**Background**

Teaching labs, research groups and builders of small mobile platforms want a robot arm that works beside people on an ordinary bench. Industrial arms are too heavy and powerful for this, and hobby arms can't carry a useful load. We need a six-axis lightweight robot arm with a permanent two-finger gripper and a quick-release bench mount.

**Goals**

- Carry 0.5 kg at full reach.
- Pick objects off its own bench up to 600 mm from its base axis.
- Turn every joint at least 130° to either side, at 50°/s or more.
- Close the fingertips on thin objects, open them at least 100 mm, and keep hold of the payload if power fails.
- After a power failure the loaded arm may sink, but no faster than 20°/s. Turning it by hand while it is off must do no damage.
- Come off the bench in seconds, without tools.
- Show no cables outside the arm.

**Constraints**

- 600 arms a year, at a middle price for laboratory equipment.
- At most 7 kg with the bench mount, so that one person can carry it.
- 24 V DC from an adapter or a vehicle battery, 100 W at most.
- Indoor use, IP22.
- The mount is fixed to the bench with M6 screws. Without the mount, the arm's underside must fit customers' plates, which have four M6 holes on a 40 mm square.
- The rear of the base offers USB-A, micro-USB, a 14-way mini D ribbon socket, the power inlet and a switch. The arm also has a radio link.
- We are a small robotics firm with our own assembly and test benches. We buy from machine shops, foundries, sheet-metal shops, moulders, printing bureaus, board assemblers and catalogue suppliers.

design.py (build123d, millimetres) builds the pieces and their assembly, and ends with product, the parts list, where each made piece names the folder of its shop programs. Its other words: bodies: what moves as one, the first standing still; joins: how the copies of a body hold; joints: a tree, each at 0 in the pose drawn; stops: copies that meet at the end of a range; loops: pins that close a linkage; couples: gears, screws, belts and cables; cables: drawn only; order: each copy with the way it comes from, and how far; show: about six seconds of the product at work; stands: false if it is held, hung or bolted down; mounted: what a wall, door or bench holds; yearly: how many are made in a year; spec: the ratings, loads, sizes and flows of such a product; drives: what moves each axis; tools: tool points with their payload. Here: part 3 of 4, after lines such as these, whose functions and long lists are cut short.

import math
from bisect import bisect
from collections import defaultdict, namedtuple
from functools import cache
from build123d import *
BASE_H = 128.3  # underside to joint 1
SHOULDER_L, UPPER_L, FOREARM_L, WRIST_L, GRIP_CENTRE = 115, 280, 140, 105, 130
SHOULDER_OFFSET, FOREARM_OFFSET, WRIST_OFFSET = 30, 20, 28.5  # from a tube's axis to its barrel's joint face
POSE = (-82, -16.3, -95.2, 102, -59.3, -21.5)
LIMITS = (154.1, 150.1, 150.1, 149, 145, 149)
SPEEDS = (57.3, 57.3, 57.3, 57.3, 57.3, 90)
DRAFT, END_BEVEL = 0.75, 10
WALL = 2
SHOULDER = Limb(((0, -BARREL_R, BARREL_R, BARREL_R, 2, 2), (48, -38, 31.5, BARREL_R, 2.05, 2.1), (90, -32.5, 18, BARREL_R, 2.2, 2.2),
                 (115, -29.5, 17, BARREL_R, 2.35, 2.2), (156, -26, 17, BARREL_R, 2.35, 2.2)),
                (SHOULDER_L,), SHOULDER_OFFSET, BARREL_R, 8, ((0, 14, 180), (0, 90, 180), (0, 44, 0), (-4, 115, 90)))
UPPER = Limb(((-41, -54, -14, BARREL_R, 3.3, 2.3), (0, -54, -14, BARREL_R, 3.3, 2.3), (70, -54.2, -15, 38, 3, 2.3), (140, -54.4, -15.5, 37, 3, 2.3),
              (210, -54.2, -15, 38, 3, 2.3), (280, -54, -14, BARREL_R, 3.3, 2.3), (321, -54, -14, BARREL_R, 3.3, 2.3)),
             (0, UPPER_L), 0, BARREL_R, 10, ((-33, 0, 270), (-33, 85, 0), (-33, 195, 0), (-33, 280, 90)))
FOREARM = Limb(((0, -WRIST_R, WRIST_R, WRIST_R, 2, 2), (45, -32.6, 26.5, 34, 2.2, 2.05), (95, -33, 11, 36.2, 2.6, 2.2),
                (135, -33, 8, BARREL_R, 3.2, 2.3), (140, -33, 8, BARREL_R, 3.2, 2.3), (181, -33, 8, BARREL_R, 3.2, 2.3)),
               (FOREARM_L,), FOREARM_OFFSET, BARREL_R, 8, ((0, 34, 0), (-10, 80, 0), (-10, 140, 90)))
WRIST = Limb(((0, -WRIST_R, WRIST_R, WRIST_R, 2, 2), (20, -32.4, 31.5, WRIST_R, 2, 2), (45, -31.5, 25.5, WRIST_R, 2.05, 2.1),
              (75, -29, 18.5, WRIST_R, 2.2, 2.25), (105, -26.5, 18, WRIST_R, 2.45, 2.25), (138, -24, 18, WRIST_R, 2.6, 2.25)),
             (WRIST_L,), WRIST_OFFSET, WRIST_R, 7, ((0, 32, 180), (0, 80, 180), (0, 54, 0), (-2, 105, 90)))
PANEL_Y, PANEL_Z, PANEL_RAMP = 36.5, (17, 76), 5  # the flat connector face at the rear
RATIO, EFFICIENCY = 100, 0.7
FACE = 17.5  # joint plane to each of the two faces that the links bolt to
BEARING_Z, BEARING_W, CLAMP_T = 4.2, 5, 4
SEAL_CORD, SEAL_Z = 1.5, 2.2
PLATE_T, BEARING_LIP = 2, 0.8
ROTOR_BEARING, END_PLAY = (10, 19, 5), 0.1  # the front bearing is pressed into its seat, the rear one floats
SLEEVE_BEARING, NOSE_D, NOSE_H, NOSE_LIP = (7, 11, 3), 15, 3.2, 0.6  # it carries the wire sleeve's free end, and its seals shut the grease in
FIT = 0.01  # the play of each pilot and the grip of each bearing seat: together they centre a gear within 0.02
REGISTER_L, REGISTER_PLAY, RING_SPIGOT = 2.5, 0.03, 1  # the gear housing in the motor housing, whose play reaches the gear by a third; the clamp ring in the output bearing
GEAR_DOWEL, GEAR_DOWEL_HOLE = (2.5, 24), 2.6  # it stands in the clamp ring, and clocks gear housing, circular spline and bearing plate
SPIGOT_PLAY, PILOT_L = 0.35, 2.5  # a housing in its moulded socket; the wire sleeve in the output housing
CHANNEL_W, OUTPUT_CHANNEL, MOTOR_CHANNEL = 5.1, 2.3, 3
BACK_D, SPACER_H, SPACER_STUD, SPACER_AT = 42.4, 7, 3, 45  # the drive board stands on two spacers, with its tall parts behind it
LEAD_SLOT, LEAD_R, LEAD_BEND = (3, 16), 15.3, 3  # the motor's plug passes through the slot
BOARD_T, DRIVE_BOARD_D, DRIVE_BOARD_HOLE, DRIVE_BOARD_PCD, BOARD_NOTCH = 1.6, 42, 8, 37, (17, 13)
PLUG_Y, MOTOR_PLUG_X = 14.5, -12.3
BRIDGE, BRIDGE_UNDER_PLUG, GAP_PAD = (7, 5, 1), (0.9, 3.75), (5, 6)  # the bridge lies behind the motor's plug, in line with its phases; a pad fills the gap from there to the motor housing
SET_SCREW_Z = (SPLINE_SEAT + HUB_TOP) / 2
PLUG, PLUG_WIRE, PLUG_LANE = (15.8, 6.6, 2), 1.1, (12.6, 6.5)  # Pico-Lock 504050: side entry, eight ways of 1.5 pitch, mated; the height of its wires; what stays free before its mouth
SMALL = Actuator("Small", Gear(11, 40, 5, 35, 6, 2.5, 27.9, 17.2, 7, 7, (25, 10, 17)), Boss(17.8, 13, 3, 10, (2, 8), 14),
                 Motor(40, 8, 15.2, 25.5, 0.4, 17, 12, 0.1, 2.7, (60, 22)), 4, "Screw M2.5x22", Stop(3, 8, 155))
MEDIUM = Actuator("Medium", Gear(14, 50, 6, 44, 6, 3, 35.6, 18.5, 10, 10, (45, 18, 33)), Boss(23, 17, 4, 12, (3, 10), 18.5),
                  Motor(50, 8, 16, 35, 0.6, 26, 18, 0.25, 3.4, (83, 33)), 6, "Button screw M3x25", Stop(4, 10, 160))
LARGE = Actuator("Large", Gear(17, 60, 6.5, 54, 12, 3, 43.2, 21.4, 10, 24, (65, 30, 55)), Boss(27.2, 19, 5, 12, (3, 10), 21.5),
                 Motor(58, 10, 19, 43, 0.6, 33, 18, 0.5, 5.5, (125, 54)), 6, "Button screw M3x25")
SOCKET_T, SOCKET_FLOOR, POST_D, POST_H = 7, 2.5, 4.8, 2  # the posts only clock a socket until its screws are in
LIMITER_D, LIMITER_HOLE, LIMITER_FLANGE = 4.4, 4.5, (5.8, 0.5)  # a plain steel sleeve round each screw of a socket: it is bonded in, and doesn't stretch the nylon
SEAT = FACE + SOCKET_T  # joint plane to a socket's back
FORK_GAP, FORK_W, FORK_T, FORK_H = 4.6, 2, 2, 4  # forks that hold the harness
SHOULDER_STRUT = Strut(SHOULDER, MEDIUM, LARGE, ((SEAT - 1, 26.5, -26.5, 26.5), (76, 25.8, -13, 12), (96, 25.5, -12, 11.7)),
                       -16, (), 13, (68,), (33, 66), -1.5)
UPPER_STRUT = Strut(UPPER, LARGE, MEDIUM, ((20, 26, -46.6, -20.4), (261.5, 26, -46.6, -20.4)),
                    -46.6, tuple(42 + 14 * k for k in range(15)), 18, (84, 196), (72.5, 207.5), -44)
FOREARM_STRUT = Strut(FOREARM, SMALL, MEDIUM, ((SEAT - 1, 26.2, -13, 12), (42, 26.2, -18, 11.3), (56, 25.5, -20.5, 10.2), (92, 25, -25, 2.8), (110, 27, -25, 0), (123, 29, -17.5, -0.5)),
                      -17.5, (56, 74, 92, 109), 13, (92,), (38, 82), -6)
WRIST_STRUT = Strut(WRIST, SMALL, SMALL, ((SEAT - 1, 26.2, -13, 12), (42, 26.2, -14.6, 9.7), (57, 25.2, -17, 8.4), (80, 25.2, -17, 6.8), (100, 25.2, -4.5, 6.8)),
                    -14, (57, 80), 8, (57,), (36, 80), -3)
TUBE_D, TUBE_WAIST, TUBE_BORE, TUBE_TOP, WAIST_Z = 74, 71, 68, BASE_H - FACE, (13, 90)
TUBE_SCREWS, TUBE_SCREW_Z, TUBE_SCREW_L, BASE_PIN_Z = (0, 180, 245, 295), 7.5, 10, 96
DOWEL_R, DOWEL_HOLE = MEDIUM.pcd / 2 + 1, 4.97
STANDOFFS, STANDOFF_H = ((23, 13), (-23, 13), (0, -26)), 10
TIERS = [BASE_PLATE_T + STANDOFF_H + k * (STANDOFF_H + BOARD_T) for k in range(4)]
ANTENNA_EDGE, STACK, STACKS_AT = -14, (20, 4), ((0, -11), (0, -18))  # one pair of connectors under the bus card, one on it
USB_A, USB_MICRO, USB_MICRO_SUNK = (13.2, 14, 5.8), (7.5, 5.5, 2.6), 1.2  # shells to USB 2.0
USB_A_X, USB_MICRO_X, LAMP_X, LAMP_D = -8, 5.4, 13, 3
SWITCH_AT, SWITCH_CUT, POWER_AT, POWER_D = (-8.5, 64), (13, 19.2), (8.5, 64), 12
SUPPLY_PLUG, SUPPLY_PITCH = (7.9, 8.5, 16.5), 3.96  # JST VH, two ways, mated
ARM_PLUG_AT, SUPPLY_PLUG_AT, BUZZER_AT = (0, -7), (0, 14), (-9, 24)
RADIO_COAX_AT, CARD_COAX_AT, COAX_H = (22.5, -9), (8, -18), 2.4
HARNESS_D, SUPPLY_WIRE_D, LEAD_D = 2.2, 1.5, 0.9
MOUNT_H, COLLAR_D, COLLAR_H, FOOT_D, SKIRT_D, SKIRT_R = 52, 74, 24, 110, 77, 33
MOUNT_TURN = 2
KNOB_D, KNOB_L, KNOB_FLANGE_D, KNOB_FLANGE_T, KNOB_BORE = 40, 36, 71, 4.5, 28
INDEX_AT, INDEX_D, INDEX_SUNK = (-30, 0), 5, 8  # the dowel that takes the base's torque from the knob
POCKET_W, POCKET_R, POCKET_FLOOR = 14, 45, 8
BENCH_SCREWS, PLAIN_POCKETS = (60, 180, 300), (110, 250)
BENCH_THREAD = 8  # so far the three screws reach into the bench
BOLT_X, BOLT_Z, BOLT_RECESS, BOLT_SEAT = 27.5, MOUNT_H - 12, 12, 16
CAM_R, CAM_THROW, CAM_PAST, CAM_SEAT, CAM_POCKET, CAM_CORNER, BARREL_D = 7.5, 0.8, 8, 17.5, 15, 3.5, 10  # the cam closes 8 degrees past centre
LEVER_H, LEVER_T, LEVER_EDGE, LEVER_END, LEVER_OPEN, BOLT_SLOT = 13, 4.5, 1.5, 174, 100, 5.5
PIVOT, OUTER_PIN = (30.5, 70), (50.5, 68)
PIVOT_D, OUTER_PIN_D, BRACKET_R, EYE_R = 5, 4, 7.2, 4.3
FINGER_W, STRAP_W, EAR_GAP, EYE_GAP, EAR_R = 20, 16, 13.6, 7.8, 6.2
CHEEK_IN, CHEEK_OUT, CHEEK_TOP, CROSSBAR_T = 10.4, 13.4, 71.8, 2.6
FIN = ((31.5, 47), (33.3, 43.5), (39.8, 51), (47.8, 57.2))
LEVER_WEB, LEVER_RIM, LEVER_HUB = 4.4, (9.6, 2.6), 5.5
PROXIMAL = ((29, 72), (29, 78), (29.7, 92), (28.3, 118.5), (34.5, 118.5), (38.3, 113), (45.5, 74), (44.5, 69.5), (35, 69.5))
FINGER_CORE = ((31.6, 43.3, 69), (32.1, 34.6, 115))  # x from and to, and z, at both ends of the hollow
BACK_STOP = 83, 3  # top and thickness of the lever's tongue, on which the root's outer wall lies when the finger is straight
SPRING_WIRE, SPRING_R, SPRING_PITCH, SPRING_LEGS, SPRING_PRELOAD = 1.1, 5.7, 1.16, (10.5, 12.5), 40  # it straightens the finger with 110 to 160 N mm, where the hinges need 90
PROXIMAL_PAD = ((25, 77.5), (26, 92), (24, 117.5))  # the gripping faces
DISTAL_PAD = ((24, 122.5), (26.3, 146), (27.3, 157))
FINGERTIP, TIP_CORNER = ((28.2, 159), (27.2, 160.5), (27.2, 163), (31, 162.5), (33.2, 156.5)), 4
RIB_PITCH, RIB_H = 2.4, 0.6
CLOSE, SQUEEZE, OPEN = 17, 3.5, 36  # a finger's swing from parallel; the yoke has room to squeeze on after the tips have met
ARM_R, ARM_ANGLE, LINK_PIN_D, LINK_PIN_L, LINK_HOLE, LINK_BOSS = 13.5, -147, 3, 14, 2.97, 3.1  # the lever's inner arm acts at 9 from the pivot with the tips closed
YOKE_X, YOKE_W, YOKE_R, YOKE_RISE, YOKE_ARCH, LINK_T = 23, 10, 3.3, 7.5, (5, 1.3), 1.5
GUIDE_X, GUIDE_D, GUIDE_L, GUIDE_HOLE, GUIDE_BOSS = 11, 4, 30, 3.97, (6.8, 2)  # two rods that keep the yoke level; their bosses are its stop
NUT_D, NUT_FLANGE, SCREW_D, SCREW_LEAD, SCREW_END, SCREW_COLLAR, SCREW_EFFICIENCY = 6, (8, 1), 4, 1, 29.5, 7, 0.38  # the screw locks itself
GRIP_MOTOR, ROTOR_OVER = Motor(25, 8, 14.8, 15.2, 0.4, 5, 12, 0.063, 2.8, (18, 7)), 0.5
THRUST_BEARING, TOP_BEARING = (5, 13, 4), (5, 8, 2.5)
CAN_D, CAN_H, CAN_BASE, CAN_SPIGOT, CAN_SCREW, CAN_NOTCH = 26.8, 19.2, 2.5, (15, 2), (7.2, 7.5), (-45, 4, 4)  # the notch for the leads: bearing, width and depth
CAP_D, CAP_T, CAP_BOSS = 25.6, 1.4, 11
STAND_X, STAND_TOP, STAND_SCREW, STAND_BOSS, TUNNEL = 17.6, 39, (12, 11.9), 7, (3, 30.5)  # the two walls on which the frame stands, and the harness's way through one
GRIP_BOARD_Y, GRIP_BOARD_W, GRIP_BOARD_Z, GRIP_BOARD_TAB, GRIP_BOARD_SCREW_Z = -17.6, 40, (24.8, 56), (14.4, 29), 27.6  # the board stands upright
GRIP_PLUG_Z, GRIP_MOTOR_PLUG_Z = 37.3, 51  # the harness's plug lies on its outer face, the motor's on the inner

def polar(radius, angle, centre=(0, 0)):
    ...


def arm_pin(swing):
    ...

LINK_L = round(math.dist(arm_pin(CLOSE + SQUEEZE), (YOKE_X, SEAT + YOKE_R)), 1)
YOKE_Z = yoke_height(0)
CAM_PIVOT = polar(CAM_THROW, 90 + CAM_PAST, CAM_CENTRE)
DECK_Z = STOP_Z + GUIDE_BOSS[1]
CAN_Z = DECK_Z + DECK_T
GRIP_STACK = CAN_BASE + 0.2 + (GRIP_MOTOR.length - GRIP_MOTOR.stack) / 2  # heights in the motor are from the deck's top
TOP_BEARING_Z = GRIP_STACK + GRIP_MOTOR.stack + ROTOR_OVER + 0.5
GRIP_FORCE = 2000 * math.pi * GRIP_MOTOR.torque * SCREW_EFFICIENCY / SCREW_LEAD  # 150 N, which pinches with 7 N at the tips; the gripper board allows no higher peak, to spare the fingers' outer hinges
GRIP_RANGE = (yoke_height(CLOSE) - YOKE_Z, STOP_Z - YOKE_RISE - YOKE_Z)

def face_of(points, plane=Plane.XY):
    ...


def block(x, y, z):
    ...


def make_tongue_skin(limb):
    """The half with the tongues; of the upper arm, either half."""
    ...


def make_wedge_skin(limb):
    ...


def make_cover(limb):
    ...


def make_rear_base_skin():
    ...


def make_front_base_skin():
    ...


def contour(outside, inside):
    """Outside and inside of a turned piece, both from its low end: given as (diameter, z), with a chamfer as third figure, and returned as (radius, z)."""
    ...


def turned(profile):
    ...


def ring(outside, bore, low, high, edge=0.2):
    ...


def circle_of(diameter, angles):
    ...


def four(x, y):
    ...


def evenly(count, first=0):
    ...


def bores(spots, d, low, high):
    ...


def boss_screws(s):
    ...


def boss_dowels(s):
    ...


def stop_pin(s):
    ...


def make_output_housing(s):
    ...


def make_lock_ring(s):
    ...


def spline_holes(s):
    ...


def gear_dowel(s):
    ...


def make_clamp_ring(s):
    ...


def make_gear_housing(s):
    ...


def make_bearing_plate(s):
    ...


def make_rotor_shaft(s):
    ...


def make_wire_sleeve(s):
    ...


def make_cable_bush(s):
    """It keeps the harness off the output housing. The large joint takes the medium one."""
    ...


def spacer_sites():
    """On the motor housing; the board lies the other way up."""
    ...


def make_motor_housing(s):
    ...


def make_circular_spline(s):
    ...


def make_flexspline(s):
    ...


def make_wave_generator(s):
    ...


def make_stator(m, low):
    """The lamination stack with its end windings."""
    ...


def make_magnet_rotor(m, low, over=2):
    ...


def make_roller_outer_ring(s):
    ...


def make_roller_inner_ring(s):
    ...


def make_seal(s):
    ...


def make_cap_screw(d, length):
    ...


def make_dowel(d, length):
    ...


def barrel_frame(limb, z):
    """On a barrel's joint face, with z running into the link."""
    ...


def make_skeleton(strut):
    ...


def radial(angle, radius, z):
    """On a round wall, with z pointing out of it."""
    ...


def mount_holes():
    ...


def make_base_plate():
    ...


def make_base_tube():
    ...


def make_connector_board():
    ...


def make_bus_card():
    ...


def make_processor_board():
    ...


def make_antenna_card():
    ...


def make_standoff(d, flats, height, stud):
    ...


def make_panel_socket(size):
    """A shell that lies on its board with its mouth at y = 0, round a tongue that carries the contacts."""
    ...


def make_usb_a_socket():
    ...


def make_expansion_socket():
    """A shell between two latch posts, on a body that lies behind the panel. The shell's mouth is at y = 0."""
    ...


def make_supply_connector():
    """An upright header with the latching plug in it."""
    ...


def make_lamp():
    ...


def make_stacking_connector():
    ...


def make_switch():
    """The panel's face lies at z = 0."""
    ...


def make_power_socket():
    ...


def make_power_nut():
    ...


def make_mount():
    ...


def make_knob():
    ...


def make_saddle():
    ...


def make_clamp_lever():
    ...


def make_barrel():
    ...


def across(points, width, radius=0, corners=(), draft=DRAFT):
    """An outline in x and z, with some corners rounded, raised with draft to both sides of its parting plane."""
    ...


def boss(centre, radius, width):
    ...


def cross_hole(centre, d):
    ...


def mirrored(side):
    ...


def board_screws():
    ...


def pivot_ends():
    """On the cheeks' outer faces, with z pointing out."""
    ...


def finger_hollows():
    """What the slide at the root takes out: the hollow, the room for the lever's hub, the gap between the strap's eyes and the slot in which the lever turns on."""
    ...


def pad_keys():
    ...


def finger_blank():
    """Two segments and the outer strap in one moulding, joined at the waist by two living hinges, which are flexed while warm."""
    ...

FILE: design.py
def finger_moulding():
    with BuildPart() as finger:
        add(finger_blank())
        for hollow in [*finger_hollows(), *pad_keys()]:
            add(hollow, mode=Mode.SUBTRACT)
    return finger.part


def finger_holes():
    return (PIVOT, PIVOT_D + 0.2), (OUTER_PIN, OUTER_PIN_D + 0.1)


@cache
def make_finger():
    with BuildPart() as finger:
        add(finger_moulding())
        add([cross_hole(centre, d) for centre, d in finger_holes()], mode=Mode.SUBTRACT)
    return finger.part


def ribbed(face):
    """A gripping face with its cross ribs."""
    arc = Edge.make_three_point_arc(*face)
    count, points = int(arc.length / RIB_PITCH) - 1, []
    for k in range(count):
        for along, out in ((-0.3, 0), (-0.15, RIB_H), (0.15, RIB_H), (0.3, 0)):
            spot = arc @ (0.5 + (k + along - (count - 1) / 2) * RIB_PITCH / arc.length)
            points.append((spot.X + RIB_H / 2 - out, spot.Y))
    return [face[0], *points, face[-1]]


def make_root_pad():
    with BuildPart() as pad:
        add(across([*ribbed(PROXIMAL_PAD), (31, PROXIMAL_PAD[-1][1]), (31, PROXIMAL_PAD[0][1])], FINGER_W))
        add(make_finger(), mode=Mode.SUBTRACT)
    return pad.part


def make_tip_pad():
    with BuildPart() as pad:
        add(across([*ribbed(DISTAL_PAD), *FINGERTIP, (34.3, 148), (37.5, DISTAL_PAD[0][1])], FINGER_W, 1.4, (-3, -4)))
        with BuildSketch(Plane.YZ):
            with Locations((0, FINGERTIP[2][1] + 0.1)):
                RectangleRounded(FINGER_W + 0.1, 3 * FINGER_W, TIP_CORNER, align=(Align.CENTER, Align.MAX))
        extrude(amount=OUTER_PIN[0], mode=Mode.INTERSECT)
        add(make_finger(), mode=Mode.SUBTRACT)
    return pad.part


def hollow_wall(z):
    """A point on the outer wall of the root's hollow."""
    (_, x0, low), (_, x1, high) = FINGER_CORE
    return x0 + (x1 - x0) * (z - low) / (high - low), z


def spring_leg(seat, radius, side):
    """The bearing at which a leg leaves the coil to lie on a round seat, to one or the other side of the pivot."""
    return math.degrees(math.atan2(seat[1] - PIVOT[1], seat[0] - PIVOT[0]) + side * math.acos((SPRING_R + radius + SPRING_WIRE / 2) / math.dist(seat, PIVOT)))


def spring_ends():
    """One leg lies on the lever's link boss, the other under the root's outer wall. Gives the bearing of the first, and the degrees of coil between them."""
    first, last = spring_leg(arm_pin(0), LINK_BOSS, -1), spring_leg(hollow_wall(PROXIMAL[-1][1]), 0, 1)
    return first, 720 + (first - last) % 360


def spring_path():
    """On the lever's hub, beside the web."""
    first, wound = spring_ends()
    coil = Pos(PIVOT[0], (LEVER_WEB + SPRING_WIRE) / 2 + 0.35, PIVOT[1]) * Rot(0, -first, 0) * Rot(-90, 0, 0) * Edge.make_helix(SPRING_PITCH, SPRING_PITCH * wound / 360, SPRING_R)
    start, end = (Vector((coil % k).X, 0, (coil % k).Z).normalized() * length for k, length in enumerate(SPRING_LEGS))
    return Wire([Edge.make_line(coil @ 0 - start, coil @ 0), coil, Edge.make_line(coil @ 1, coil @ 1 + end)])


def make_finger_spring():
    """A torsion spring, as it sits."""
    path = spring_path()
    with BuildPart() as spring:
        with BuildSketch(Plane(path @ 0, z_dir=path % 0)):
            Circle(SPRING_WIRE / 2)
        sweep(path=path)
    return spring.part


def finger_lever_moulding():
    """The black fin between pivot and outer pin."""
    (heel, *back), (top, thick) = FIN, BACK_STOP
    tongue = [hollow_wall(PIVOT[1] - 1.2), hollow_wall(top), (hollow_wall(top)[0] - thick, top), polar(LEVER_HUB - 1.5, 45, PIVOT)]
    pin, nose, (rim_w, rim_t) = arm_pin(0), polar(EYE_R - 0.2, -40, OUTER_PIN), LEVER_RIM
    under = [(x - 0.75 * rim_t, z + 0.66 * rim_t) for x, z in back]
    with BuildSketch() as web:
        with BuildLine():
            ThreePointArc(*back)
            Polyline(back[-1], nose, (OUTER_PIN[0], PIVOT[1] - 1.2), *tongue, polar(LEVER_HUB - 1, ARM_ANGLE - 90, PIVOT), polar(LINK_BOSS - 0.5, ARM_ANGLE - 90, pin),
                     polar(LINK_BOSS - 0.5, ARM_ANGLE + 90, pin), (PIVOT[0] - 1.5, PIVOT[1] - 9), heel, back[0])
        make_face()
    with BuildSketch() as rim:
        with BuildLine():
            ThreePointArc(*back)
            ThreePointArc(heel, *under[1:])
            Line(heel, back[0])
            Polyline(back[-1], (back[-1][0] + 3.6, back[-1][1] + 3.6), (under[-1][0] + 3.4, under[-1][1] + 3), under[-1])
        make_face()
    with BuildPart() as lever:
        extrude(Plane.XZ * web.sketch.face(), LEVER_WEB / 2, both=True)
        add(Plane.XZ * Solid.extrude_taper(rim.sketch.face(), Vector(0, 0, rim_w / 2), DRAFT))
        mirror(about=Plane.XZ)
        add([*boss(PIVOT, LEVER_HUB - 0.8, EAR_GAP - 0.4), *boss(OUTER_PIN, EYE_R, EYE_GAP - 0.3), *boss(pin, LINK_BOSS, YOKE_W)])
        add([cross_hole(centre, d - 0.5) for centre, d in lever_holes()], mode=Mode.SUBTRACT)
    return lever.part


def lever_holes():
    """They are cored, then reamed."""
    return (PIVOT, PIVOT_D), (OUTER_PIN, OUTER_PIN_D), (arm_pin(0), LINK_PIN_D + 0.05)


def make_finger_lever():
    with BuildPart() as lever:
        add(finger_lever_moulding())
        add([cross_hole(centre, d) for centre, d in lever_holes()], mode=Mode.SUBTRACT)
    return lever.part


def make_outer_pin():
    d, length = OUTER_PIN_D, STRAP_W
    band = [(d, length / 3), (d + 0.08, length / 3 + 1), (d + 0.08, 2 * length / 3 - 1), (d, 2 * length / 3)]
    return turned(contour([(d, 0, 0.4), *band, (d, length, 0.4)], [(0, 0), (0, length)]))


def yoke_outline():
    (arch, roof), land = YOKE_ARCH, GUIDE_X + GUIDE_BOSS[0] / 2
    with BuildSketch() as outline:
        with BuildLine():
            for side in (1, -1):
                ThreePointArc(*[(side * x, z) for x, z in ((YOKE_X, -YOKE_R), (YOKE_X + YOKE_R, 0), (YOKE_X, YOKE_R))])
            Polyline(mirrored([(YOKE_X, YOKE_R), (land + 3, YOKE_R), (land, YOKE_RISE)]))
            Polyline(mirrored([(YOKE_X, -YOKE_R), (arch + 3, -YOKE_R), (arch, roof)]))
        make_face()
        fillet([v for v in outline.vertices() if min(math.dist((abs(v.X), v.Y), corner) for corner in ((land + 3, YOKE_R), YOKE_ARCH)) < 0.01], 4)
    return outline.sketch.face()


def make_yoke():
    """It carries the nut and both pairs of links, and slides on the guide rods. The harness passes under its arch."""
    with BuildPart() as yoke:
        extrude(Plane.XZ * yoke_outline(), YOKE_W / 2, both=True)
        add([cross_hole(pin, LINK_PIN_D + 0.05) for pin in mirrored([(YOKE_X, 0)])], mode=Mode.SUBTRACT)
        add(bores([(0, 0)], NUT_D + 0.05, 0, YOKE_RISE), mode=Mode.SUBTRACT)
        add(bores(mirrored([(GUIDE_X, 0)]), GUIDE_D + 0.05, -YOKE_R, YOKE_RISE), mode=Mode.SUBTRACT)
    return yoke.part


def make_link():
    with BuildPart() as link:
        with BuildSketch():
            SlotCenterToCenter(LINK_L, 2 * LINK_BOSS)
            with GridLocations(LINK_L, 0, 2, 1):
                Circle(LINK_HOLE / 2, mode=Mode.SUBTRACT)
        extrude(amount=LINK_T)
    return link.part


def can_profile():
    (spigot, low), seat, bore, step = CAN_SPIGOT, THRUST_BEARING[1] - FIT, GRIP_MOTOR.d + 0.05, CAN_H - CAP_T
    lip, room = THRUST_BEARING[2] - low, GRIP_MOTOR.d - 1.4
    return contour([(spigot, -low, 0.3), (spigot, 0), (CAN_D, 0, 0.3), (CAN_D, CAN_H)],
                   [(seat, -low, 0.3), (seat, lip), (seat - 2, lip), (seat - 2, CAN_BASE), (room, CAN_BASE), (room, GRIP_STACK), (bore, GRIP_STACK), (bore, step), (CAP_D, step), (CAP_D, CAN_H, 0.2)])


def make_gripper_motor_housing():
    """Its lip takes the thrust of the grip through the lower bearing."""
    angle, width, depth = CAN_NOTCH
    with BuildPart() as can:
        add(turned(can_profile()))
        add(bores(four(*CAN_SCREW), 2, 0, CAN_BASE), mode=Mode.SUBTRACT)
        add(Rot(0, 0, angle) * block((0, CAN_D), (-width / 2, width / 2), (CAN_H - depth, CAN_H)), mode=Mode.SUBTRACT)
    return can.part


def cap_profile():
    step, bore, roof = CAN_H - CAP_T, TOP_BEARING[1] - FIT, TOP_BEARING_Z + TOP_BEARING[2]
    return contour([(CAP_BOSS, TOP_BEARING_Z, 0.3), (CAP_BOSS, step), (CAP_D + 2 * FIT, step, 0.3), (CAP_D + 2 * FIT, CAN_H)],
                   [(bore, TOP_BEARING_Z, 0.3), (bore, roof), (bore - 1, roof), (bore - 1, roof + 0.4), (0, roof + 0.4), (0, CAN_H)])


def make_gripper_motor_cap():
    return turned(cap_profile())


def make_gripper_rotor():
    """Its hub stands on the lower bearing's inner ring."""
    with BuildPart() as rotor:
        add(make_magnet_rotor(GRIP_MOTOR, GRIP_STACK, ROTOR_OVER))
        add(turned(ring(SCREW_COLLAR, GRIP_MOTOR.bore, THRUST_BEARING[2] - CAN_SPIGOT[1], GRIP_STACK)))
    return rotor.part


def make_lead_screw():
    journal, collar, low, top = GRIP_MOTOR.bore - 2 * FIT, -CAN_SPIGOT[1], SCREW_END - CAN_Z, TOP_BEARING_Z + TOP_BEARING[2]
    return turned(contour([(SCREW_D, low, 0.4), (SCREW_D, collar - 1), (SCREW_COLLAR, collar - 1), (SCREW_COLLAR, collar), (journal, collar), (journal, top, 0.3)], [(0, low), (0, top)]))


def make_lead_nut():
    (flange, thick), low = NUT_FLANGE, YOKE_ARCH[1] - YOKE_RISE
    return turned(contour([(NUT_D, low, 0.3), (NUT_D, 0), (flange, 0), (flange, thick, 0.2)], [(SCREW_D + 0.1, low), (SCREW_D + 0.1, thick)]))


def make_gripper_board():
    """Its y is the gripper's z. The harness comes up through the notch."""
    (low, high), (tab, knee) = GRIP_BOARD_Z, GRIP_BOARD_TAB
    with BuildPart() as board:
        with BuildSketch():
            add(face_of(mirrored([(tab, low), (tab, knee), (GRIP_BOARD_W / 2, knee), (GRIP_BOARD_W / 2, high)])))
            with Locations((0, GRIP_PLUG_Z - PLUG[1] / 2 - 0.6)):
                RectangleRounded(2 * TUNNEL[0], 20, 1, align=(Align.CENTER, Align.MAX), mode=Mode.SUBTRACT)
            with Locations(*board_screws()):
                Circle(1.2, mode=Mode.SUBTRACT)
        extrude(amount=BOARD_T)
    return board.part


# ================================================================ where everything goes
places, bodies, joins, joints, couples, drives, loops, cables = defaultdict(list), defaultdict(list), [], [], [], [], [], []
FLIP, SCREW_WAY = Rot(180, 0, 0), 180
MOUNT_AT = Pos(0, 0, BENCH_THREAD) * Rot(0, 0, MOUNT_TURN)
BASE_AT = MOUNT_AT * Pos(0, 0, MOUNT_H)
SHOULDER_AT = BASE_AT * Pos(0, 0, BASE_H) * Rot(0, 0, POSE[0] + 90)
UPPER_AT = SHOULDER_AT * Pos(0, SHOULDER_OFFSET, SHOULDER_L) * Rot(0, POSE[1], 0) * Rot(0, 0, 180)
FOREARM_AT = UPPER_AT * Pos(0, 0, UPPER_L) * Rot(0, 0, 180) * Rot(0, POSE[2], 0) * Pos(0, -FOREARM_OFFSET, FOREARM_L) * Rot(0, 180, 0)
WRIST_1_AT = FOREARM_AT * Rot(0, 180, 0) * Rot(0, 0, POSE[3] + 90)
WRIST_2_AT = WRIST_1_AT * Pos(0, WRIST_OFFSET, WRIST_L) * Rot(0, 0, 180) * Rot(0, POSE[4], 0) * Pos(0, -WRIST_OFFSET, WRIST_L) * Rot(0, 180, 0)
GRIPPER_AT = WRIST_2_AT * Rot(0, 180, 0) * Rot(0, 0, POSE[5])
GRIP_BOARD_AT = GRIPPER_AT * Pos(0, GRIP_BOARD_Y, 0) * Rot(90, 0, 0)

# An axis: its actuator, the links before and after it, and its stator's and output's frames, with z running toward the output.
# collars: their height on the sockets of those two links; the upper arm's first faces the other way.
# stopped: its links never meet, so a stop pin keeps the harness from being wound up; clock: the output housing's turn in its socket, which centres the stop's groove.
Axle = namedtuple("Axle", "name size before after stator output sense collars stopped clock", defaults=[(0, 0), False, 0])
AXLES = (Axle("base turn", MEDIUM, "base", "shoulder", BASE_AT * Pos(0, 0, BASE_H) * Rot(0, 0, 180), SHOULDER_AT, 1, stopped=True),
         Axle("shoulder", LARGE, "shoulder", "upper arm", SHOULDER_AT * barrel_frame(SHOULDER, SHOULDER_L) * FLIP, UPPER_AT * barrel_frame(UPPER, 0), 1,
              (SHOULDER_STRUT.collar, -UPPER_STRUT.collar)),
         Axle("elbow", MEDIUM, "upper arm", "forearm", UPPER_AT * barrel_frame(UPPER, UPPER_L) * FLIP, FOREARM_AT * barrel_frame(FOREARM, FOREARM_L), -1,
              (UPPER_STRUT.collar, FOREARM_STRUT.collar)),
         Axle("forearm roll", SMALL, "forearm", "first wrist link", FOREARM_AT * FLIP, WRIST_1_AT, 1, stopped=True),
         Axle("wrist bend", SMALL, "first wrist link", "second wrist link", WRIST_1_AT * barrel_frame(WRIST, WRIST_L) * FLIP, WRIST_2_AT * barrel_frame(WRIST, WRIST_L), -1,
              (WRIST_STRUT.collar, WRIST_STRUT.collar)),
         Axle("gripper roll", SMALL, "second wrist link", "gripper", WRIST_2_AT * FLIP, GRIPPER_AT, 1, stopped=True, clock=90))


def point(frame, *at):
    return [round(c, 3) for c in (frame * Pos(*at)).position]


def heading(frame, *way):
    return [round(c, 6) for c in ((frame * Pos(*way)).position - frame.position).normalized()]


def fit(piece, body, *locations):
    """Places copies of a piece on a body and gives their names."""
    first = len(places[piece]) + 1
    places[piece] += locations
    names = [f"{piece}-{first + k}" for k in range(len(locations))]
    bodies[body] += names
    return names


def join(copies, others, how):
    joins.extend([copy, other, how] for copy in copies for other in others)
    return copies


def put(copies, frame, way=(0, 0, 1), travel=60):
    return {"put": copies, "from": heading(frame, *way), "travel": travel}


def group(name, steps, frame, way=(0, 0, 1), travel=70):
    return [{"group": name, "steps": steps}, put(["@" + name], frame, way, travel)]


def heads(frame, spots, z, down=False):
    """Where the heads of a set of screws bear; with down, they are driven from below."""
    return [frame * Pos(x, y, z) * Rot(180 * down, 0, 0) for x, y in spots]


def hinge(name, on, moves, frame, axis=(0, 0, 1), **more):
    joints.append({"name": name, "type": "hinge", "on": on, "moves": moves, "at": point(frame, 0, 0, 0), "axis": heading(frame, *axis), **more})


def board_frame(axle):
    return axle.stator * Pos(0, 0, axle.size.board) * Rot(0, 180, 0)

def actuator(axle):
    """Fits one actuator's pieces, and gives the steps that build it from the output housing backward."""
    s, size, fixed, out, rotor, below = axle.size, axle.size.name, axle.stator, axle.output * Rot(0, 0, axle.clock), axle.name + " rotor", (0, 0, -1)
    on_output = lambda piece, z=0: fit(piece, axle.after, out * Pos(0, 0, z))
    on_stator = lambda piece, z=0: fit(piece, axle.before, fixed * Pos(0, 0, z))
    on_rotor = lambda piece, z=0: fit(piece, rotor, fixed * Pos(0, 0, z))
    bearing = lambda z: on_rotor("Rotor bearing inner ring", z) + on_stator("Rotor bearing outer ring", z)
    back = lambda copies: put(copies, fixed, below, 70)
    cup, sleeve, plug = on_output(f"{size} flexspline"), on_output(f"{size} wire sleeve"), on_rotor(f"{size} wave generator")
    shaft, magnets, front, rear = on_rotor(f"{size} rotor shaft"), on_rotor(f"{size} motor rotor"), bearing(s.front_bearing), bearing(s.shaft_end)
    can, windings, plate = on_stator(f"{size} motor housing"), on_stator(f"{size} motor stator"), on_stator(f"{size} bearing plate")
    steady = on_output("Sleeve bearing inner ring", s.nose + NOSE_LIP) + on_stator("Sleeve bearing outer ring", s.nose + NOSE_LIP)
    rollers = on_output(f"{size} output bearing outer ring") + on_stator(f"{size} output bearing inner ring")
    nut = on_stator(f"{size} clamp ring", BEARING_Z + BEARING_W)
    dowel = fit("Dowel 2.5x24", axle.before, *heads(fixed, gear_dowel(s), BEARING_Z + BEARING_W + CLAMP_T - GEAR_DOWEL[1]))
    stop = fit(f"{size} stop pin", axle.before, *heads(fixed, stop_pin(s), BEARING_Z + BEARING_W - RING_SPIGOT)) if axle.stopped else []
    on_board = board_frame(axle)
    board, grommet = fit("Drive board", axle.before, on_board), fit("Board grommet", axle.before, on_board)
    plugs = fit("Harness connector", axle.before, *heads(on_board, [(0, PLUG_Y), (0, -PLUG_Y)], BOARD_T), on_board * Pos(MOTOR_PLUG_X, 0, BOARD_T) * Rot(0, 0, 90))
    on_bridge = on_board * Pos(MOTOR_PLUG_X, 0) * Pos(BRIDGE_UNDER_PLUG)
    bridge, gap_pad = fit("Motor bridge", axle.before, on_bridge), fit("Gap pad", axle.before, on_bridge * Pos((BRIDGE[0] - GAP_PAD[0]) / 2 - 0.5, 0, -SPACER_H))
    for copies, other in ((front[:1] + rear[:1], shaft), (front[1:], plate), (steady[1:], can), (rollers[1:] + dowel + stop, nut)):
        join(copies, other, "press")

    k = AXLES.index(axle)
    hinge(axle.name, axle.before, axle.after, fixed, (0, 0, axle.sense), range=[round(side * LIMITS[k] - POSE[k], 1) for side in (-1, 1)])
    hinge(rotor, axle.before, rotor, fixed, (0, 0, axle.sense))
    couples.append({"follows": rotor, "drive": axle.name, "ratio": -RATIO, "between": plug + cup, "unit": True})
    drives.append({"joint": axle.name, "by": windings + magnets, "rated": s.rated, "peak": s.peak, "speed": SPEEDS[k], "brake": False})
    housing, bush = on_output(f"{size} output housing"), on_output("Small cable bush" if s is SMALL else "Medium cable bush", s.floor + PILOT_L)
    keys = fit("Dowel {}x{}".format(*s.boss.dowel), axle.after, *heads(out, boss_dowels(s), s.floor - s.boss_t + 0.1))
    return [{"put": housing}, back(join(keys, housing, "press")), back(cup), back(sleeve),
            back(fit(f"Screw M{s.boss.thread}x{s.boss.screw_l}", axle.after, *heads(out, boss_screws(s), s.flange, True))), put(join(bush, housing, "snap"), out),
            *group(f"{axle.name} output bearing", [{"put": nut}, back(dowel + stop), back(rollers)], fixed, below), back(on_output(f"{size} lock ring")),
            *group(f"{axle.name} gear housing", [{"put": on_stator(f"{size} gear housing")}, put(on_stator(f"{size} seal", SEAL_Z), fixed, travel=12)], fixed, below),
            back(on_stator(f"{size} circular spline")),
            *group(f"{axle.name} rotor group", [{"put": shaft}, back(join(magnets, shaft, "glue")), back(rear),
                                                *group(f"{axle.name} bearing plate", [{"put": plate}, back(front)], fixed), put(plug, fixed),
                                                put(fit("Set screw", rotor, fixed * radial(0, ROTOR_BEARING[0] / 2 + 3, SET_SCREW_Z)), fixed, (1, 0, 0), 30)], fixed, below),
            back(fit(s.spline_screw, axle.before, *heads(fixed, spline_holes(s), s.plate - PLATE_T, True))),
            *group(f"{axle.name} motor", [{"put": can}, put(steady, fixed), put(join(windings, can, "glue"), fixed)], fixed, below),
            back(fit("Screw M2.5x10", axle.before, *heads(fixed, circle_of(s.pcd, s.housing_screws), MOTOR_CHANNEL - FACE, True))),
            back(join(on_output("Output encoder magnet", s.sleeve_end), sleeve, "glue")), back(fit("Board spacer", axle.before, *heads(fixed, spacer_sites(), s.back, True))),
            back(join(gap_pad, can, "glue")),
            *group(f"{axle.name} board", [{"put": board}, put(join(bridge, board, "solder"), fixed), back(join(plugs, board, "solder")), back(join(grommet, board, "snap"))], fixed, below),
            back(fit("Screw M2x5", axle.before, *heads(fixed, spacer_sites(), s.board - BOARD_T, True)))]


def screw_seats(frame, s, collar):
    """Where each screw of a socket bears."""
    return [(frame * Pos(x, y, SEAT + more), more) for x, y in circle_of(s.pcd, s.screws) for more in [abs(collar) * (y * collar < 0)]]


def limiters(body, moulding, frame, s, collar):
    """They slide into the moulding with epoxy, and reach through it to the actuator's face."""
    sleeves = [copy for seat, more in screw_seats(frame, s, collar) for copy in fit(f"Compression limiter {SOCKET_T + more}", body, seat)]
    return put(join(sleeves, moulding, "glue"), frame, travel=SCREW_WAY)


def link_screws(body, frame, s, shortest, collar):
    """The screws of a socket; those on its collar have the next usual length. Each is drawn up to 1.2 kN, metal on metal.
    At a friction of 0.15 they carry 18, 33 and 37 N m, 1.5 times the peak of their joints or more."""
    rise, screws = 0 if body == "base" else LIMITER_FLANGE[1], []
    for seat, more in screw_seats(frame, s, collar):
        screws += fit(f"Screw M3x{5 * math.ceil((shortest + more) / 5) if more else shortest}", body, seat * Pos(0, 0, rise))
    return put(screws, frame, travel=22 if body == "base" else SCREW_WAY)


def seat_actuator(axle):
    """Sets an actuator in the socket of the link before it, and screws it down."""
    return [*group(f"{axle.name} actuator", actuator(axle), axle.stator), link_screws(axle.before, axle.stator * FLIP, axle.size, 20, axle.collars[0])]


def output_screws(axle):
    return link_screws(axle.after, axle.output, axle.size, 12, axle.collars[1])


def clamp():
    """The socket with its cam lever, and the three screws that go into the user's bench or plate."""
    pivot = MOUNT_AT * Pos(*CAM_PIVOT, BOLT_Z)
    mount, lever = fit("Socket", "base", MOUNT_AT), fit("Clamp lever", "clamp lever", MOUNT_AT * Pos(0, 0, BOLT_Z))
    barrel, saddle = fit("Cam barrel", "base", pivot), fit("Cam saddle", "base", MOUNT_AT * Pos(BOLT_X, CAM_SEAT, BOLT_Z))
    key = fit("Dowel 5x12", "base", BASE_AT * Pos(*INDEX_AT, -KNOB_FLANGE_T - INDEX_SUNK))
    bench = fit("Bench screw", "base", *heads(MOUNT_AT, circle_of(2 * POCKET_R, BENCH_SCREWS), POCKET_FLOOR))
    hinge("clamp", "base", "clamp lever", pivot, (0, 0, -1), range=[0, LEVER_OPEN], holds_by=lever + saddle)
    return [{"put": mount}, put(bench, MOUNT_AT, travel=40), put(join(key, mount, "press"), MOUNT_AT), put(saddle, MOUNT_AT, (0, 1, 0)), *group("cam", [{"put": lever}, put(barrel, pivot, travel=20)], pivot, (0, 1, 0)),
            put(fit("Screw M5x45", "base", MOUNT_AT * Pos(CAM_PIVOT[0], -BOLT_SEAT, BOLT_Z) * Rot(90, 0, 0)), MOUNT_AT, (0, -1, 0))]


def panel(x, z):
    """On the connector face, with z pointing out of it."""
    return BASE_AT * Pos(x, PANEL_Y, z) * Rot(-90, 0, 0)


def electronics():
    """The base plate with its four boards."""
    steps = [{"put": fit("Base plate", "base", BASE_AT)}]
    at_panel = lambda x: (x, PANEL_Y)
    parts = ([("USB-A socket", at_panel(USB_A_X)), ("Micro-USB socket", (USB_MICRO_X, PANEL_Y - USB_MICRO_SUNK)), ("Status lamp", at_panel(LAMP_X)), ("Stacking connector", STACKS_AT[0])],
             [("Expansion socket", at_panel(0)), ("Stacking connector", STACKS_AT[1])], [("Harness connector", ARM_PLUG_AT), ("Supply connector", SUPPLY_PLUG_AT)])
    for name, z, soldered in zip(("Connector board", "Bus card", "Processor board"), TIERS, parts):
        board = fit(name, "base", BASE_AT * Pos(0, 0, z))
        sockets = [copy for piece, spot in soldered for copy in fit(piece, "base", BASE_AT * Pos(*spot, z + BOARD_T))]
        steps += [put(fit("Standoff", "base", *heads(BASE_AT, STANDOFFS, z - STANDOFF_H)), BASE_AT), *group(name.lower(), [{"put": board}, put(join(sockets, board, "solder"), BASE_AT)], BASE_AT)]
    return [*steps, put(fit("Standoff", "base", *heads(BASE_AT, STANDOFFS[2:], TIERS[3] - STANDOFF_H)), BASE_AT), put(fit("Antenna card", "base", BASE_AT * Pos(0, 0, TIERS[3])), BASE_AT),
            put(fit("Screw M3x6", "base", *heads(BASE_AT, STANDOFFS[:2], TIERS[2] + BOARD_T), *heads(BASE_AT, STANDOFFS[2:], TIERS[3] + BOARD_T)), BASE_AT)]


def base():
    tube, dowels = fit("Base tube", "base", BASE_AT), fit("Dowel 5x8", "base", *heads(BASE_AT, circle_of(2 * DOWEL_R, evenly(2)), TUBE_TOP + POST_H - 8))
    steps = [*electronics(), *group("base tube", [{"put": tube}, put(join(dowels, tube, "press"), BASE_AT), *seat_actuator(AXLES[0])], BASE_AT, travel=80)]
    for angle in TUBE_SCREWS:
        site = BASE_AT * radial(angle, TUBE_D / 2, TUBE_SCREW_Z)
        steps.append(put(fit("Countersunk screw M3x10", "base", site), site, travel=15))
    steps += [put(join(fit("Knob", "base", BASE_AT), ["Socket-1"], "clamp"), BASE_AT, (0, 0, -1)),
              put(fit("Countersunk screw M6x16", "base", *heads(BASE_AT, mount_holes(), -KNOB_FLANGE_T, True)), BASE_AT, (0, 0, -1))]
    return group("base", steps, BASE_AT)


def links():
    """Skeletons and actuators in turn. A link whose actuator stands in its foot gets it first, while the screws can be reached."""
    steps = []
    for (name, frame), before, after in zip((("Shoulder", SHOULDER_AT), ("Upper arm", UPPER_AT), ("Forearm", FOREARM_AT), ("Wrist", WRIST_1_AT), ("Wrist", WRIST_2_AT)), AXLES, AXLES[1:]):
        body = before.after
        skeleton = fit(f"{name} skeleton", body, frame)
        sleeved = [{"put": skeleton}, limiters(body, skeleton, before.output, before.size, before.collars[1]), limiters(body, skeleton, after.stator * FLIP, after.size, after.collars[0])]
        if frame in (FOREARM_AT, WRIST_2_AT):
            steps += [*group(body, [*sleeved, *seat_actuator(after)], before.output), output_screws(before)]
        else:
            steps += [*group(body, sleeved, before.output), output_screws(before), *seat_actuator(after)]
    return steps


def finger(side, frame):
    """A finger with its lever and links, and the pins that hang it in the frame and on the yoke."""
    # When the work stops the root, the lever pushes on through the strap and curls the tip on its two living hinges; the spring brings the root back onto the lever's tongue;
    body, link_body, along_y = f"{side} finger", f"{side} links", lambda spot, length: frame * Pos(spot[0], length / 2, spot[1]) * Rot(90, 0, 0)
    top, foot = arm_pin(0), (YOKE_X, YOKE_Z)
    core, lever = fit("Finger", body, frame), fit("Finger lever", body, frame)
    pads, pin = fit("Root pad", body, frame) + fit("Tip pad", body, frame), fit("Outer pin", body, along_y(OUTER_PIN, STRAP_W))
    middle, run = (Vector(top[0], 0, top[1]) + Vector(foot[0], 0, foot[1])) / 2, Vector(top[0] - foot[0], 0, top[1] - foot[1])
    plates = fit("Link", link_body, *[frame * Plane(middle + Vector(0, y * (YOKE_W / 2 + 0.15), 0), x_dir=run, z_dir=(0, y, 0)).location for y in (1, -1)])
    dowels = join(fit("Dowel 3x14", link_body, along_y(top, LINK_PIN_L), along_y(foot, LINK_PIN_L)), plates, "press")
    hinge(body, "gripper", body, frame * Pos(PIVOT[0], 0, PIVOT[1]), (0, 1, 0), range=[-CLOSE - 1, OPEN + 1])
    hinge(link_body, "yoke", link_body, frame * Pos(foot[0], 0, foot[1]), (0, 1, 0), range=[-10, 10])
    loops.append({"between": [link_body, body], "at": point(frame, top[0], 0, top[1]), "axis": heading(frame, 0, 1, 0)})
    front, back = (0, -1, 0), (0, 1, 0)
    steps = [{"put": lever}, put(fit("Finger spring", body, frame), frame, back, 10), put(dowels[:1], frame, front, 20), put(plates[:1], frame, back, 10), put(plates[1:], frame, front, 10),
             *group(f"{body} moulding", [{"put": core}, put(join(pads, core, "overmould"), frame, (-1, 0, 0), 20)], frame), put(join(pin, lever, "press"), frame, front, 20)]
    ends = [frame * end for end in pivot_ends()[:2]]
    return [*group(body, steps, frame), put(dowels[1:], frame, front, 30), put(fit("Finger pivot", "gripper", along_y(PIVOT, 0)), frame, front, 30),
            *(put(fit("Pivot screw", "gripper", end), end, travel=10) for end in ends)]


def grip_motor():
    """The frameless motor on its lead screw, between a bearing in the housing and one in the cap."""
    at, below, low = GRIPPER_AT * Pos(0, 0, CAN_Z), (0, 0, -1), -CAN_SPIGOT[1]
    fixed, turning = (lambda piece, z=0, body=body: fit(piece, body, at * Pos(0, 0, z)) for body in ("gripper", "lead screw"))
    can, cap, windings, magnets, screw = fixed("Gripper motor housing"), fixed("Gripper motor cap"), fixed("Gripper motor stator"), turning("Gripper motor rotor"), turning("Lead screw")
    thrust, top = (turning(f"{name} bearing inner ring", z) + fixed(f"{name} bearing outer ring", z) for name, z in (("Thrust", low), ("Top", TOP_BEARING_Z)))
    nut = fit("Lead nut", "yoke", GRIPPER_AT * Pos(0, 0, YOKE_Z + YOKE_RISE))
    join(thrust[1:] + cap, can, "press")
    join(top[1:], cap, "press")
    hinge("lead screw", "gripper", "lead screw", at)
    couples.append({"follows": "lead screw", "drive": "grip", "ratio": -360 / SCREW_LEAD, "between": screw + nut, "unit": True})
    drives.append({"joint": "grip", "by": windings + magnets, "rated": round(GRIP_FORCE), "peak": round(GRIP_FORCE), "speed": 11})
    steps = [{"put": can}, put(thrust, at, below, 20), put(screw + nut, at, below, 30), put(join(magnets, screw, "glue"), at, travel=30), put(join(windings, can, "glue"), at, travel=30),
             *group("gripper motor cap", [{"put": cap}, put(top, at, below, 20)], at, travel=20)]
    return group("gripper motor", steps, at), nut


def gripper():
    g, below, outward = GRIPPER_AT, (0, 0, -1), (0, -1, 0)
    socket, frame, yoke = fit("Gripper socket", "gripper", g), fit("Gripper frame", "gripper", g), fit("Yoke", "yoke", g * Pos(0, 0, YOKE_Z))
    rods = fit("Guide rod", "gripper", *heads(g, mirrored([(GUIDE_X, 0)]), CAN_Z - GUIDE_L))
    board = fit("Gripper board", "gripper", GRIP_BOARD_AT)
    plugs = fit("Harness connector", "gripper", GRIP_BOARD_AT * Pos(0, GRIP_PLUG_Z, BOARD_T) * Rot(0, 0, 180), GRIP_BOARD_AT * Pos(0, GRIP_MOTOR_PLUG_Z, 0) * Rot(0, 180, 0))
    joints.append({"name": "grip", "type": "slide", "on": "gripper", "moves": "yoke", "at": point(g, 0, 0, YOKE_Z), "axis": heading(g, 0, 0, 1), "range": [round(end, 2) for end in GRIP_RANGE]})
    motor, nut = grip_motor()
    hand = [{"put": frame}, put(join(rods, frame, "press"), g), *motor, put(fit("Screw M2x5", "gripper", *heads(g, four(*CAN_SCREW), DECK_Z, True)), g, below, 40),
            put(join(yoke, nut, "glue"), g, below, 40), *finger("right", g), *finger("left", g * Rot(0, 0, 180))]
    join(plugs, board, "solder")
    return [*group("gripper socket", [{"put": socket}, limiters("gripper", socket, g, SMALL, 0)], g), output_screws(AXLES[-1]),
            *group("gripper board", [{"put": board}, put(plugs[:1], g, outward), put(plugs[1:], g, (0, 1, 0))], g, outward),
            put(fit("Tapping screw 2.2x6.5", "gripper", *heads(GRIP_BOARD_AT, board_screws(), BOARD_T)), g, outward),
            put(fit("Gripper cover", "gripper", g), g), *group("hand", hand, g),
            put(fit("Tapping screw 2.9x22", "gripper", *heads(g, four(*STAND_SCREW), CAN_Z)), g, travel=50), put(join(fit("Palm pad", "gripper", g), frame, "snap"), g, travel=110)]


def skins():
    """Each pair of halves closes round its skeleton, with its pins in the chords; the two covers snap in last."""
    steps, round_base, turned_over = [], BASE_AT * Rot(0, 0, 90), UPPER_AT * Pos(0, 0, UPPER_L) * Rot(0, 180, 0)
    front, rear = fit("Front base skin", "base", round_base), fit("Rear base skin", "base", round_base)
    switch, socket = fit("Power switch", "base", panel(*SWITCH_AT) * Rot(0, 0, 90)), fit("Power socket", "base", panel(*POWER_AT))
    nut = fit("Power socket nut", "base", panel(*POWER_AT) * Pos(0, 0, -WALL - 2))
    panel_steps = [{"put": join(rear, front, "snap")}, put(join(switch, rear, "snap") + socket, round_base, (1, 0, 0), 25), put(nut, round_base, (-1, 0, 0), 20)]
    steps += [put(front, round_base, (-1, 0, 0), 50), *group("rear skin", panel_steps, round_base, (1, 0, 0), 50)]
    for name, body, frame in (("Shoulder", "shoulder", SHOULDER_AT), ("Upper arm", "upper arm", UPPER_AT), ("Forearm", "forearm", FOREARM_AT),
                              ("Wrist", "first wrist link", WRIST_1_AT), ("Wrist", "second wrist link", WRIST_2_AT)):
        if frame is UPPER_AT:
            first, second = fit("Upper arm skin", body, turned_over), fit("Upper arm skin", body, frame)
        else:
            first, second = fit(f"{name} wedge skin", body, frame), fit(f"{name} tongue skin", body, frame)
        steps += [put(first, frame, (-1, 0, 0), 45), put(join(second, first, "snap"), frame, (1, 0, 0), 50)]
        if frame in (UPPER_AT, FOREARM_AT):
            steps.append(put(join(fit(f"{name} cover", body, frame), first + second, "snap"), frame, (0, -1, 0), 30))
    return steps


order = [*clamp(), *base(), *links(), *gripper(), *skins()]


# ================================================================ cables
def way_point(body, frame, at, way):
    return [body, point(frame, *at), heading(frame, *way)]


def through_joint(axle, x):
    """From an actuator's outgoing plug over into the grommet, down the wire sleeve, and out through the output housing."""
    board, level, mouth, bend = board_frame(axle), BOARD_T + PLUG_WIRE, PLUG[1] / 2 - PLUG_Y, 3 * HARNESS_D
    x_in = x * math.copysign(1, Vector(heading(board, 1, 0, 0)).dot(Vector(heading(axle.output, 1, 0, 0))))
    return [way_point(axle.before, board, (x_in, mouth, level), (0, 1, 0)), way_point(axle.before, board, (x_in, 0.6 - bend, level + 1), (0, 1, 0)),
            way_point(axle.before, board, (x_in, 0.6, level + 1 - bend), (0, 0, -1)), way_point(axle.after, axle.output, (x, 0, axle.size.floor), (0, 0, 1))]


def harnesses():
    """Power and Ethernet side by side, from board to board. Their crimped contacts go through each wire sleeve first, and then into the plug.
    Each run lists y, z and the heading in its link, through the forks and with a slack bow."""
    level, mouth = BOARD_T + PLUG_WIRE, PLUG[1] / 2
    fork = lambda strut, k, way: (strut.ribs - FORK_H / 2, strut.forks[k], 0, way)
    foot = (-PLUG_Y - mouth - 7, level - SMALL.board + 7, 0, -1)
    runs = ((SHOULDER_AT, ((0, 24, 0, 1), (-11, 42, -1, 1), (-20, 57, 0, 1), fork(SHOULDER_STRUT, 0, 1), (-22.5, 84, 0, 1))),
            (UPPER_AT, ((-30, 0, -1, 0), (-49, 22, 0, 1), fork(UPPER_STRUT, 0, 1), (-50, 112, 0, 1), (-48.2, 140, 0, 1), (-50, 168, 0, 1), fork(UPPER_STRUT, -1, 1))),
            (FOREARM_AT, ((-5, 140, -1, 0), (-24, 122, 0, -1), (-24, 110, 0, -1), fork(FOREARM_STRUT, -1, -1), foot)),
            (WRIST_1_AT, ((0, 22, 0, 1), (-9, 38, -1, 1), fork(WRIST_STRUT, 0, 1), (-20, 72, 0, 1))),
            (WRIST_2_AT, ((5, 105, -1, 0), (-12, 97, -1, -1), (-21, 76, 0, -1), foot)),
            (GRIPPER_AT, ((0, 20.5, 0, 1), (-6.7, 27.2, -1, 0), (-13.6, 27.2, -1, 0), (GRIP_BOARD_Y - level, GRIP_PLUG_Z - mouth, 0, 1))))
    in_base = ((ARM_PLUG_AT[1] + mouth, TIERS[2] + level, 1, 0), (5, 56, 0, 1), (-3, 64, -1, 0), (-17.8, 65.5, -1, 0), (-25.3, 73, 0, 1))
    arrive = lambda axle, x: way_point(axle.before, board_frame(axle), (-x, PLUG_Y + mouth, level), (0, -1, 0))
    for x, finish in ((0.53 * HARNESS_D, "red rubber"), (-0.53 * HARNESS_D, "blue rubber")):
        routes = [[*(way_point("base", BASE_AT, (x, y, z), (0, a, b)) for y, z, a, b in in_base), arrive(AXLES[0], -x)]]
        for axle, following, (frame, run) in zip(AXLES, (*AXLES[1:], None), runs):
            routes.append([*through_joint(axle, x), *(way_point(axle.after, frame, (x, y, z), (0, a, b)) for y, z, a, b in run), *([arrive(following, x)] if following else [])])
        cables.extend({"d": HARNESS_D, "finish": finish, "through": route} for route in routes)


def leads():
    """Each motor's phase leads and Hall leads, which end in one plug, the supply's wires and the antenna's."""
    lay = lambda d, finish, body, frame, run: cables.append({"d": d, "finish": finish, "through": [way_point(body, frame, *stop) for stop in run]})
    up, down, left, right, inward = (0, 0, 1), (0, 0, -1), (-1, 0, 0), (1, 0, 0), (0, -1, 0)
    for axle in AXLES:
        s, mouth = axle.size, PLUG[1] / 2 - MOTOR_PLUG_X
        winding, level = max(s.motor.gap_d / 2 + 1.8, LEAD_R), s.board - BOARD_T - PLUG_WIRE
        for y, finish in ((3, "black rubber"), (-3, "grey rubber")):
            lay(LEAD_D, finish, axle.before, axle.stator, [((winding, y, s.rear_wall + 1.8), (-2, 0, -1) if winding > LEAD_R else down), ((LEAD_R, y, s.rear_wall - 3), down), ((LEAD_R, y, s.back), down),
                                                           ((mouth + LEAD_BEND, y, level + LEAD_BEND), down), ((mouth, y, level), left)])
    # The gripper motor's leads lie in a loop, long enough to be plugged with the hand lifted out.
    notch, lane, plug = CAN_Z + CAN_H - 2.7, -CHEEK_OUT - 1.7, GRIP_MOTOR_PLUG_Z + PLUG[1] / 2
    for out, finish in ((-0.55, "black rubber"), (0.55, "grey rubber")):
        beside = lambda radius: polar(radius, CAN_NOTCH[0], polar(out, CAN_NOTCH[0] + 90))
        low, high, down_at = 58.5 - out, 65.1 + out, (out, GRIP_BOARD_Y + PLUG_WIRE)
        lay(LEAD_D, finish, "gripper", GRIPPER_AT, [((*beside(GRIP_MOTOR.d / 2 - 1.7), notch), (1, -1, 0)), ((*beside(CAN_D / 2 + 3.2), notch - 3.2), down), ((8, lane, low), left),
                                                    ((-11, lane, low), left), ((-14.3 - out, lane, (low + high) / 2), up), ((-11, lane, high), right), ((-4, lane - 0.6, high), right),
                                                    ((*down_at, 61), down), ((*down_at, plug), down)])
    # So do the supply's wires, for the rear skin.
    (switch, level), (socket, _), tab, tail, plug = SWITCH_AT, POWER_AT, PANEL_Y - 17.1, PANEL_Y - 16, TIERS[2] + BOARD_T + SUPPLY_PLUG[2]
    lay(SUPPLY_WIRE_D, "red rubber", "base", BASE_AT, [((socket - 1.8, tail, level + 1.8), inward), ((socket - 1.8, 10, level + 3), inward), ((-1, 3, level + 4), left), ((switch, 10, level + 3.5), (0, 1, 0)),
                                                       ((switch, tab, level + 3.5), (0, 1, 0))])
    for finish, side, start in (("red rubber", -1, (switch, tab, level - 3.5)), ("black rubber", 1, (socket + 1.8, tail, level - 1.8))):
        lay(SUPPLY_WIRE_D, finish, "base", BASE_AT, [(start, inward), ((side * 15, -4, 63), inward), ((side * 12, -10, 69), up), ((side * 6, -3, 75), (0, 1, 0)),
                                                     ((side * SUPPLY_PITCH / 2, SUPPLY_PLUG_AT[1] - 7, 75), (0, 1, 0)), ((side * SUPPLY_PITCH / 2, SUPPLY_PLUG_AT[1], 68), down),
                                                     ((side * SUPPLY_PITCH / 2, SUPPLY_PLUG_AT[1], plug), down)])
    (x0, y0), (x1, y1), low, high = RADIO_COAX_AT, CARD_COAX_AT, TIERS[2] + BOARD_T + COAX_H, TIERS[3] + BOARD_T + COAX_H
    lay(1.1, "grey rubber", "base", BASE_AT, [((x0, y0, low), (0, 1, 0)), ((x0 - 2, y0 + 7, (low + high) / 2), up), ((x1 + 4, y0, high), inward), ((x1, y1, high), inward)])


harnesses()
leads()


def copies(name, piece):
    return [place * piece for place in places[name]]


if __name__ == "__main__":
    assembly = Compound(children=[
        *copies("Socket", make_mount()),  # Socket
        *copies("Bench screw", make_cap_screw(6, POCKET_FLOOR + BENCH_THREAD)),  # Bench screw
        *copies("Clamp lever", make_clamp_lever()),  # Clamp lever
        *copies("Cam barrel", make_barrel()),  # Cam barrel
        *copies("Cam saddle", make_saddle()),  # Cam saddle
        *copies("Knob", make_knob()),  # Knob
        *copies("Base plate", make_base_plate()),  # Base plate
        *copies("Base tube", make_base_tube()),  # Base tube
        *copies("Front base skin", make_front_base_skin()),  # Front base skin
        *copies("Rear base skin", make_rear_base_skin()),  # Rear base skin
        *copies("Connector board", make_connector_board()),  # Connector board
        *copies("Bus card", make_bus_card()),  # Bus card
        *copies("Processor board", make_processor_board()),  # Processor board
        *copies("Antenna card", make_antenna_card()),  # Antenna card
        *copies("Standoff", make_standoff(3, 5.5, STANDOFF_H, 6)),  # Standoff
        *copies("Stacking connector", make_stacking_connector()),  # Stacking connector
        *copies("USB-A socket", make_usb_a_socket()),  # USB-A socket
        *copies("Micro-USB socket", make_panel_socket(USB_MICRO)),  # Micro-USB socket
        *copies("Expansion socket", make_expansion_socket()),  # Expansion socket

        *copies("Status lamp", make_lamp()),  # Status lamp
        *copies("Supply connector", make_supply_connector()),  # Supply connector
        *copies("Power switch", make_switch()),  # Power switch
        *copies("Power socket", make_power_socket()),  # Power socket
        *copies("Power socket nut", make_power_nut()),  # Power socket nut
        *copies("Shoulder skeleton", make_skeleton(SHOULDER_STRUT)),  # Shoulder skeleton
        *copies("Shoulder wedge skin", make_wedge_skin(SHOULDER)),  # Shoulder wedge skin
        *copies("Shoulder tongue skin", make_tongue_skin(SHOULDER)),  # Shoulder tongue skin
        *copies("Upper arm skeleton", make_skeleton(UPPER_STRUT)),  # Upper arm skeleton
        *copies("Upper arm skin", make_tongue_skin(UPPER)),  # Upper arm skin
        *copies("Upper arm cover", make_cover(UPPER)),  # Upper arm cover
        *copies("Forearm skeleton", make_skeleton(FOREARM_STRUT)),  # Forearm skeleton
        *copies("Forearm wedge skin", make_wedge_skin(FOREARM)),  # Forearm wedge skin
        *copies("Forearm tongue skin", make_tongue_skin(FOREARM)),  # Forearm tongue skin
        *copies("Forearm cover", make_cover(FOREARM)),  # Forearm cover
        *copies("Wrist skeleton", make_skeleton(WRIST_STRUT)),  # Wrist skeleton
        *copies("Wrist wedge skin", make_wedge_skin(WRIST)),  # Wrist wedge skin
        *copies("Wrist tongue skin", make_tongue_skin(WRIST)),  # Wrist tongue skin
        *copies("Small output housing", make_output_housing(SMALL)),  # Small output housing
        *copies("Small lock ring", make_lock_ring(SMALL)),  # Small lock ring
        *copies("Small clamp ring", make_clamp_ring(SMALL)),  # Small clamp ring
        *copies("Small gear housing", make_gear_housing(SMALL)),  # Small gear housing
        *copies("Small bearing plate", make_bearing_plate(SMALL)),  # Small bearing plate
        *copies("Small rotor shaft", make_rotor_shaft(SMALL)),  # Small rotor shaft
        *copies("Small wire sleeve", make_wire_sleeve(SMALL)),  # Small wire sleeve
        *copies("Small motor housing", make_motor_housing(SMALL)),  # Small motor housing
        *copies("Small circular spline", make_circular_spline(SMALL)),  # Small circular spline
        *copies("Small flexspline", make_flexspline(SMALL)),  # Small flexspline
        *copies("Small wave generator", make_wave_generator(SMALL)),  # Small wave generator
        *copies("Small seal", make_seal(SMALL)),  # Small seal
        *copies("Small motor stator", make_stator(SMALL.motor, SMALL.stack)),  # Small motor stator
        *copies("Small motor rotor", make_magnet_rotor(SMALL.motor, SMALL.stack)),  # Small motor rotor
        *copies("Small output bearing outer ring", make_roller_outer_ring(SMALL)),  # Small output bearing outer ring
        *copies("Small output bearing inner ring", make_roller_inner_ring(SMALL)),  # Small output bearing inner ring
        *copies("Small stop pin", make_dowel(SMALL.stop.d, SMALL.stop.length)),  # Small stop pin
        *copies("Small cable bush", make_cable_bush(SMALL)),  # Small cable bush
        *copies("Medium output housing", make_output_housing(MEDIUM)),  # Medium output housing
        *copies("Medium lock ring", make_lock_ring(MEDIUM)),  # Medium lock ring
        *copies("Medium clamp ring", make_clamp_ring(MEDIUM)),  # Medium clamp ring
        *copies("Medium gear housing", make_gear_housing(MEDIUM)),  # Medium gear housing
        *copies("Medium bearing plate", make_bearing_plate(MEDIUM)),  # Medium bearing plate
        *copies("Medium rotor shaft", make_rotor_shaft(MEDIUM)),  # Medium rotor shaft
        *copies("Medium wire sleeve", make_wire_sleeve(MEDIUM)),  # Medium wire sleeve
        *copies("Medium motor housing", make_motor_housing(MEDIUM)),  # Medium motor housing
        *copies("Medium circular spline", make_circular_spline(MEDIUM)),  # Medium circular spline
        *copies("Medium flexspline", make_flexspline(MEDIUM)),  # Medium flexspline
        *copies("Medium wave generator", make_wave_generator(MEDIUM)),  # Medium wave generator
        *copies("Medium seal", make_seal(MEDIUM)),  # Medium seal
        *copies("Medium motor stator", make_stator(MEDIUM.motor, MEDIUM.stack)),  # Medium motor stator
        *copies("Medium motor rotor", make_magnet_rotor(MEDIUM.motor, MEDIUM.stack)),  # Medium motor rotor
        *copies("Medium output bearing outer ring", make_roller_outer_ring(MEDIUM)),  # Medium output bearing outer ring
        *copies("Medium output bearing inner ring", make_roller_inner_ring(MEDIUM)),  # Medium output bearing inner ring
        *copies("Medium stop pin", make_dowel(MEDIUM.stop.d, MEDIUM.stop.length)),  # Medium stop pin
        *copies("Medium cable bush", make_cable_bush(MEDIUM)),  # Medium cable bush
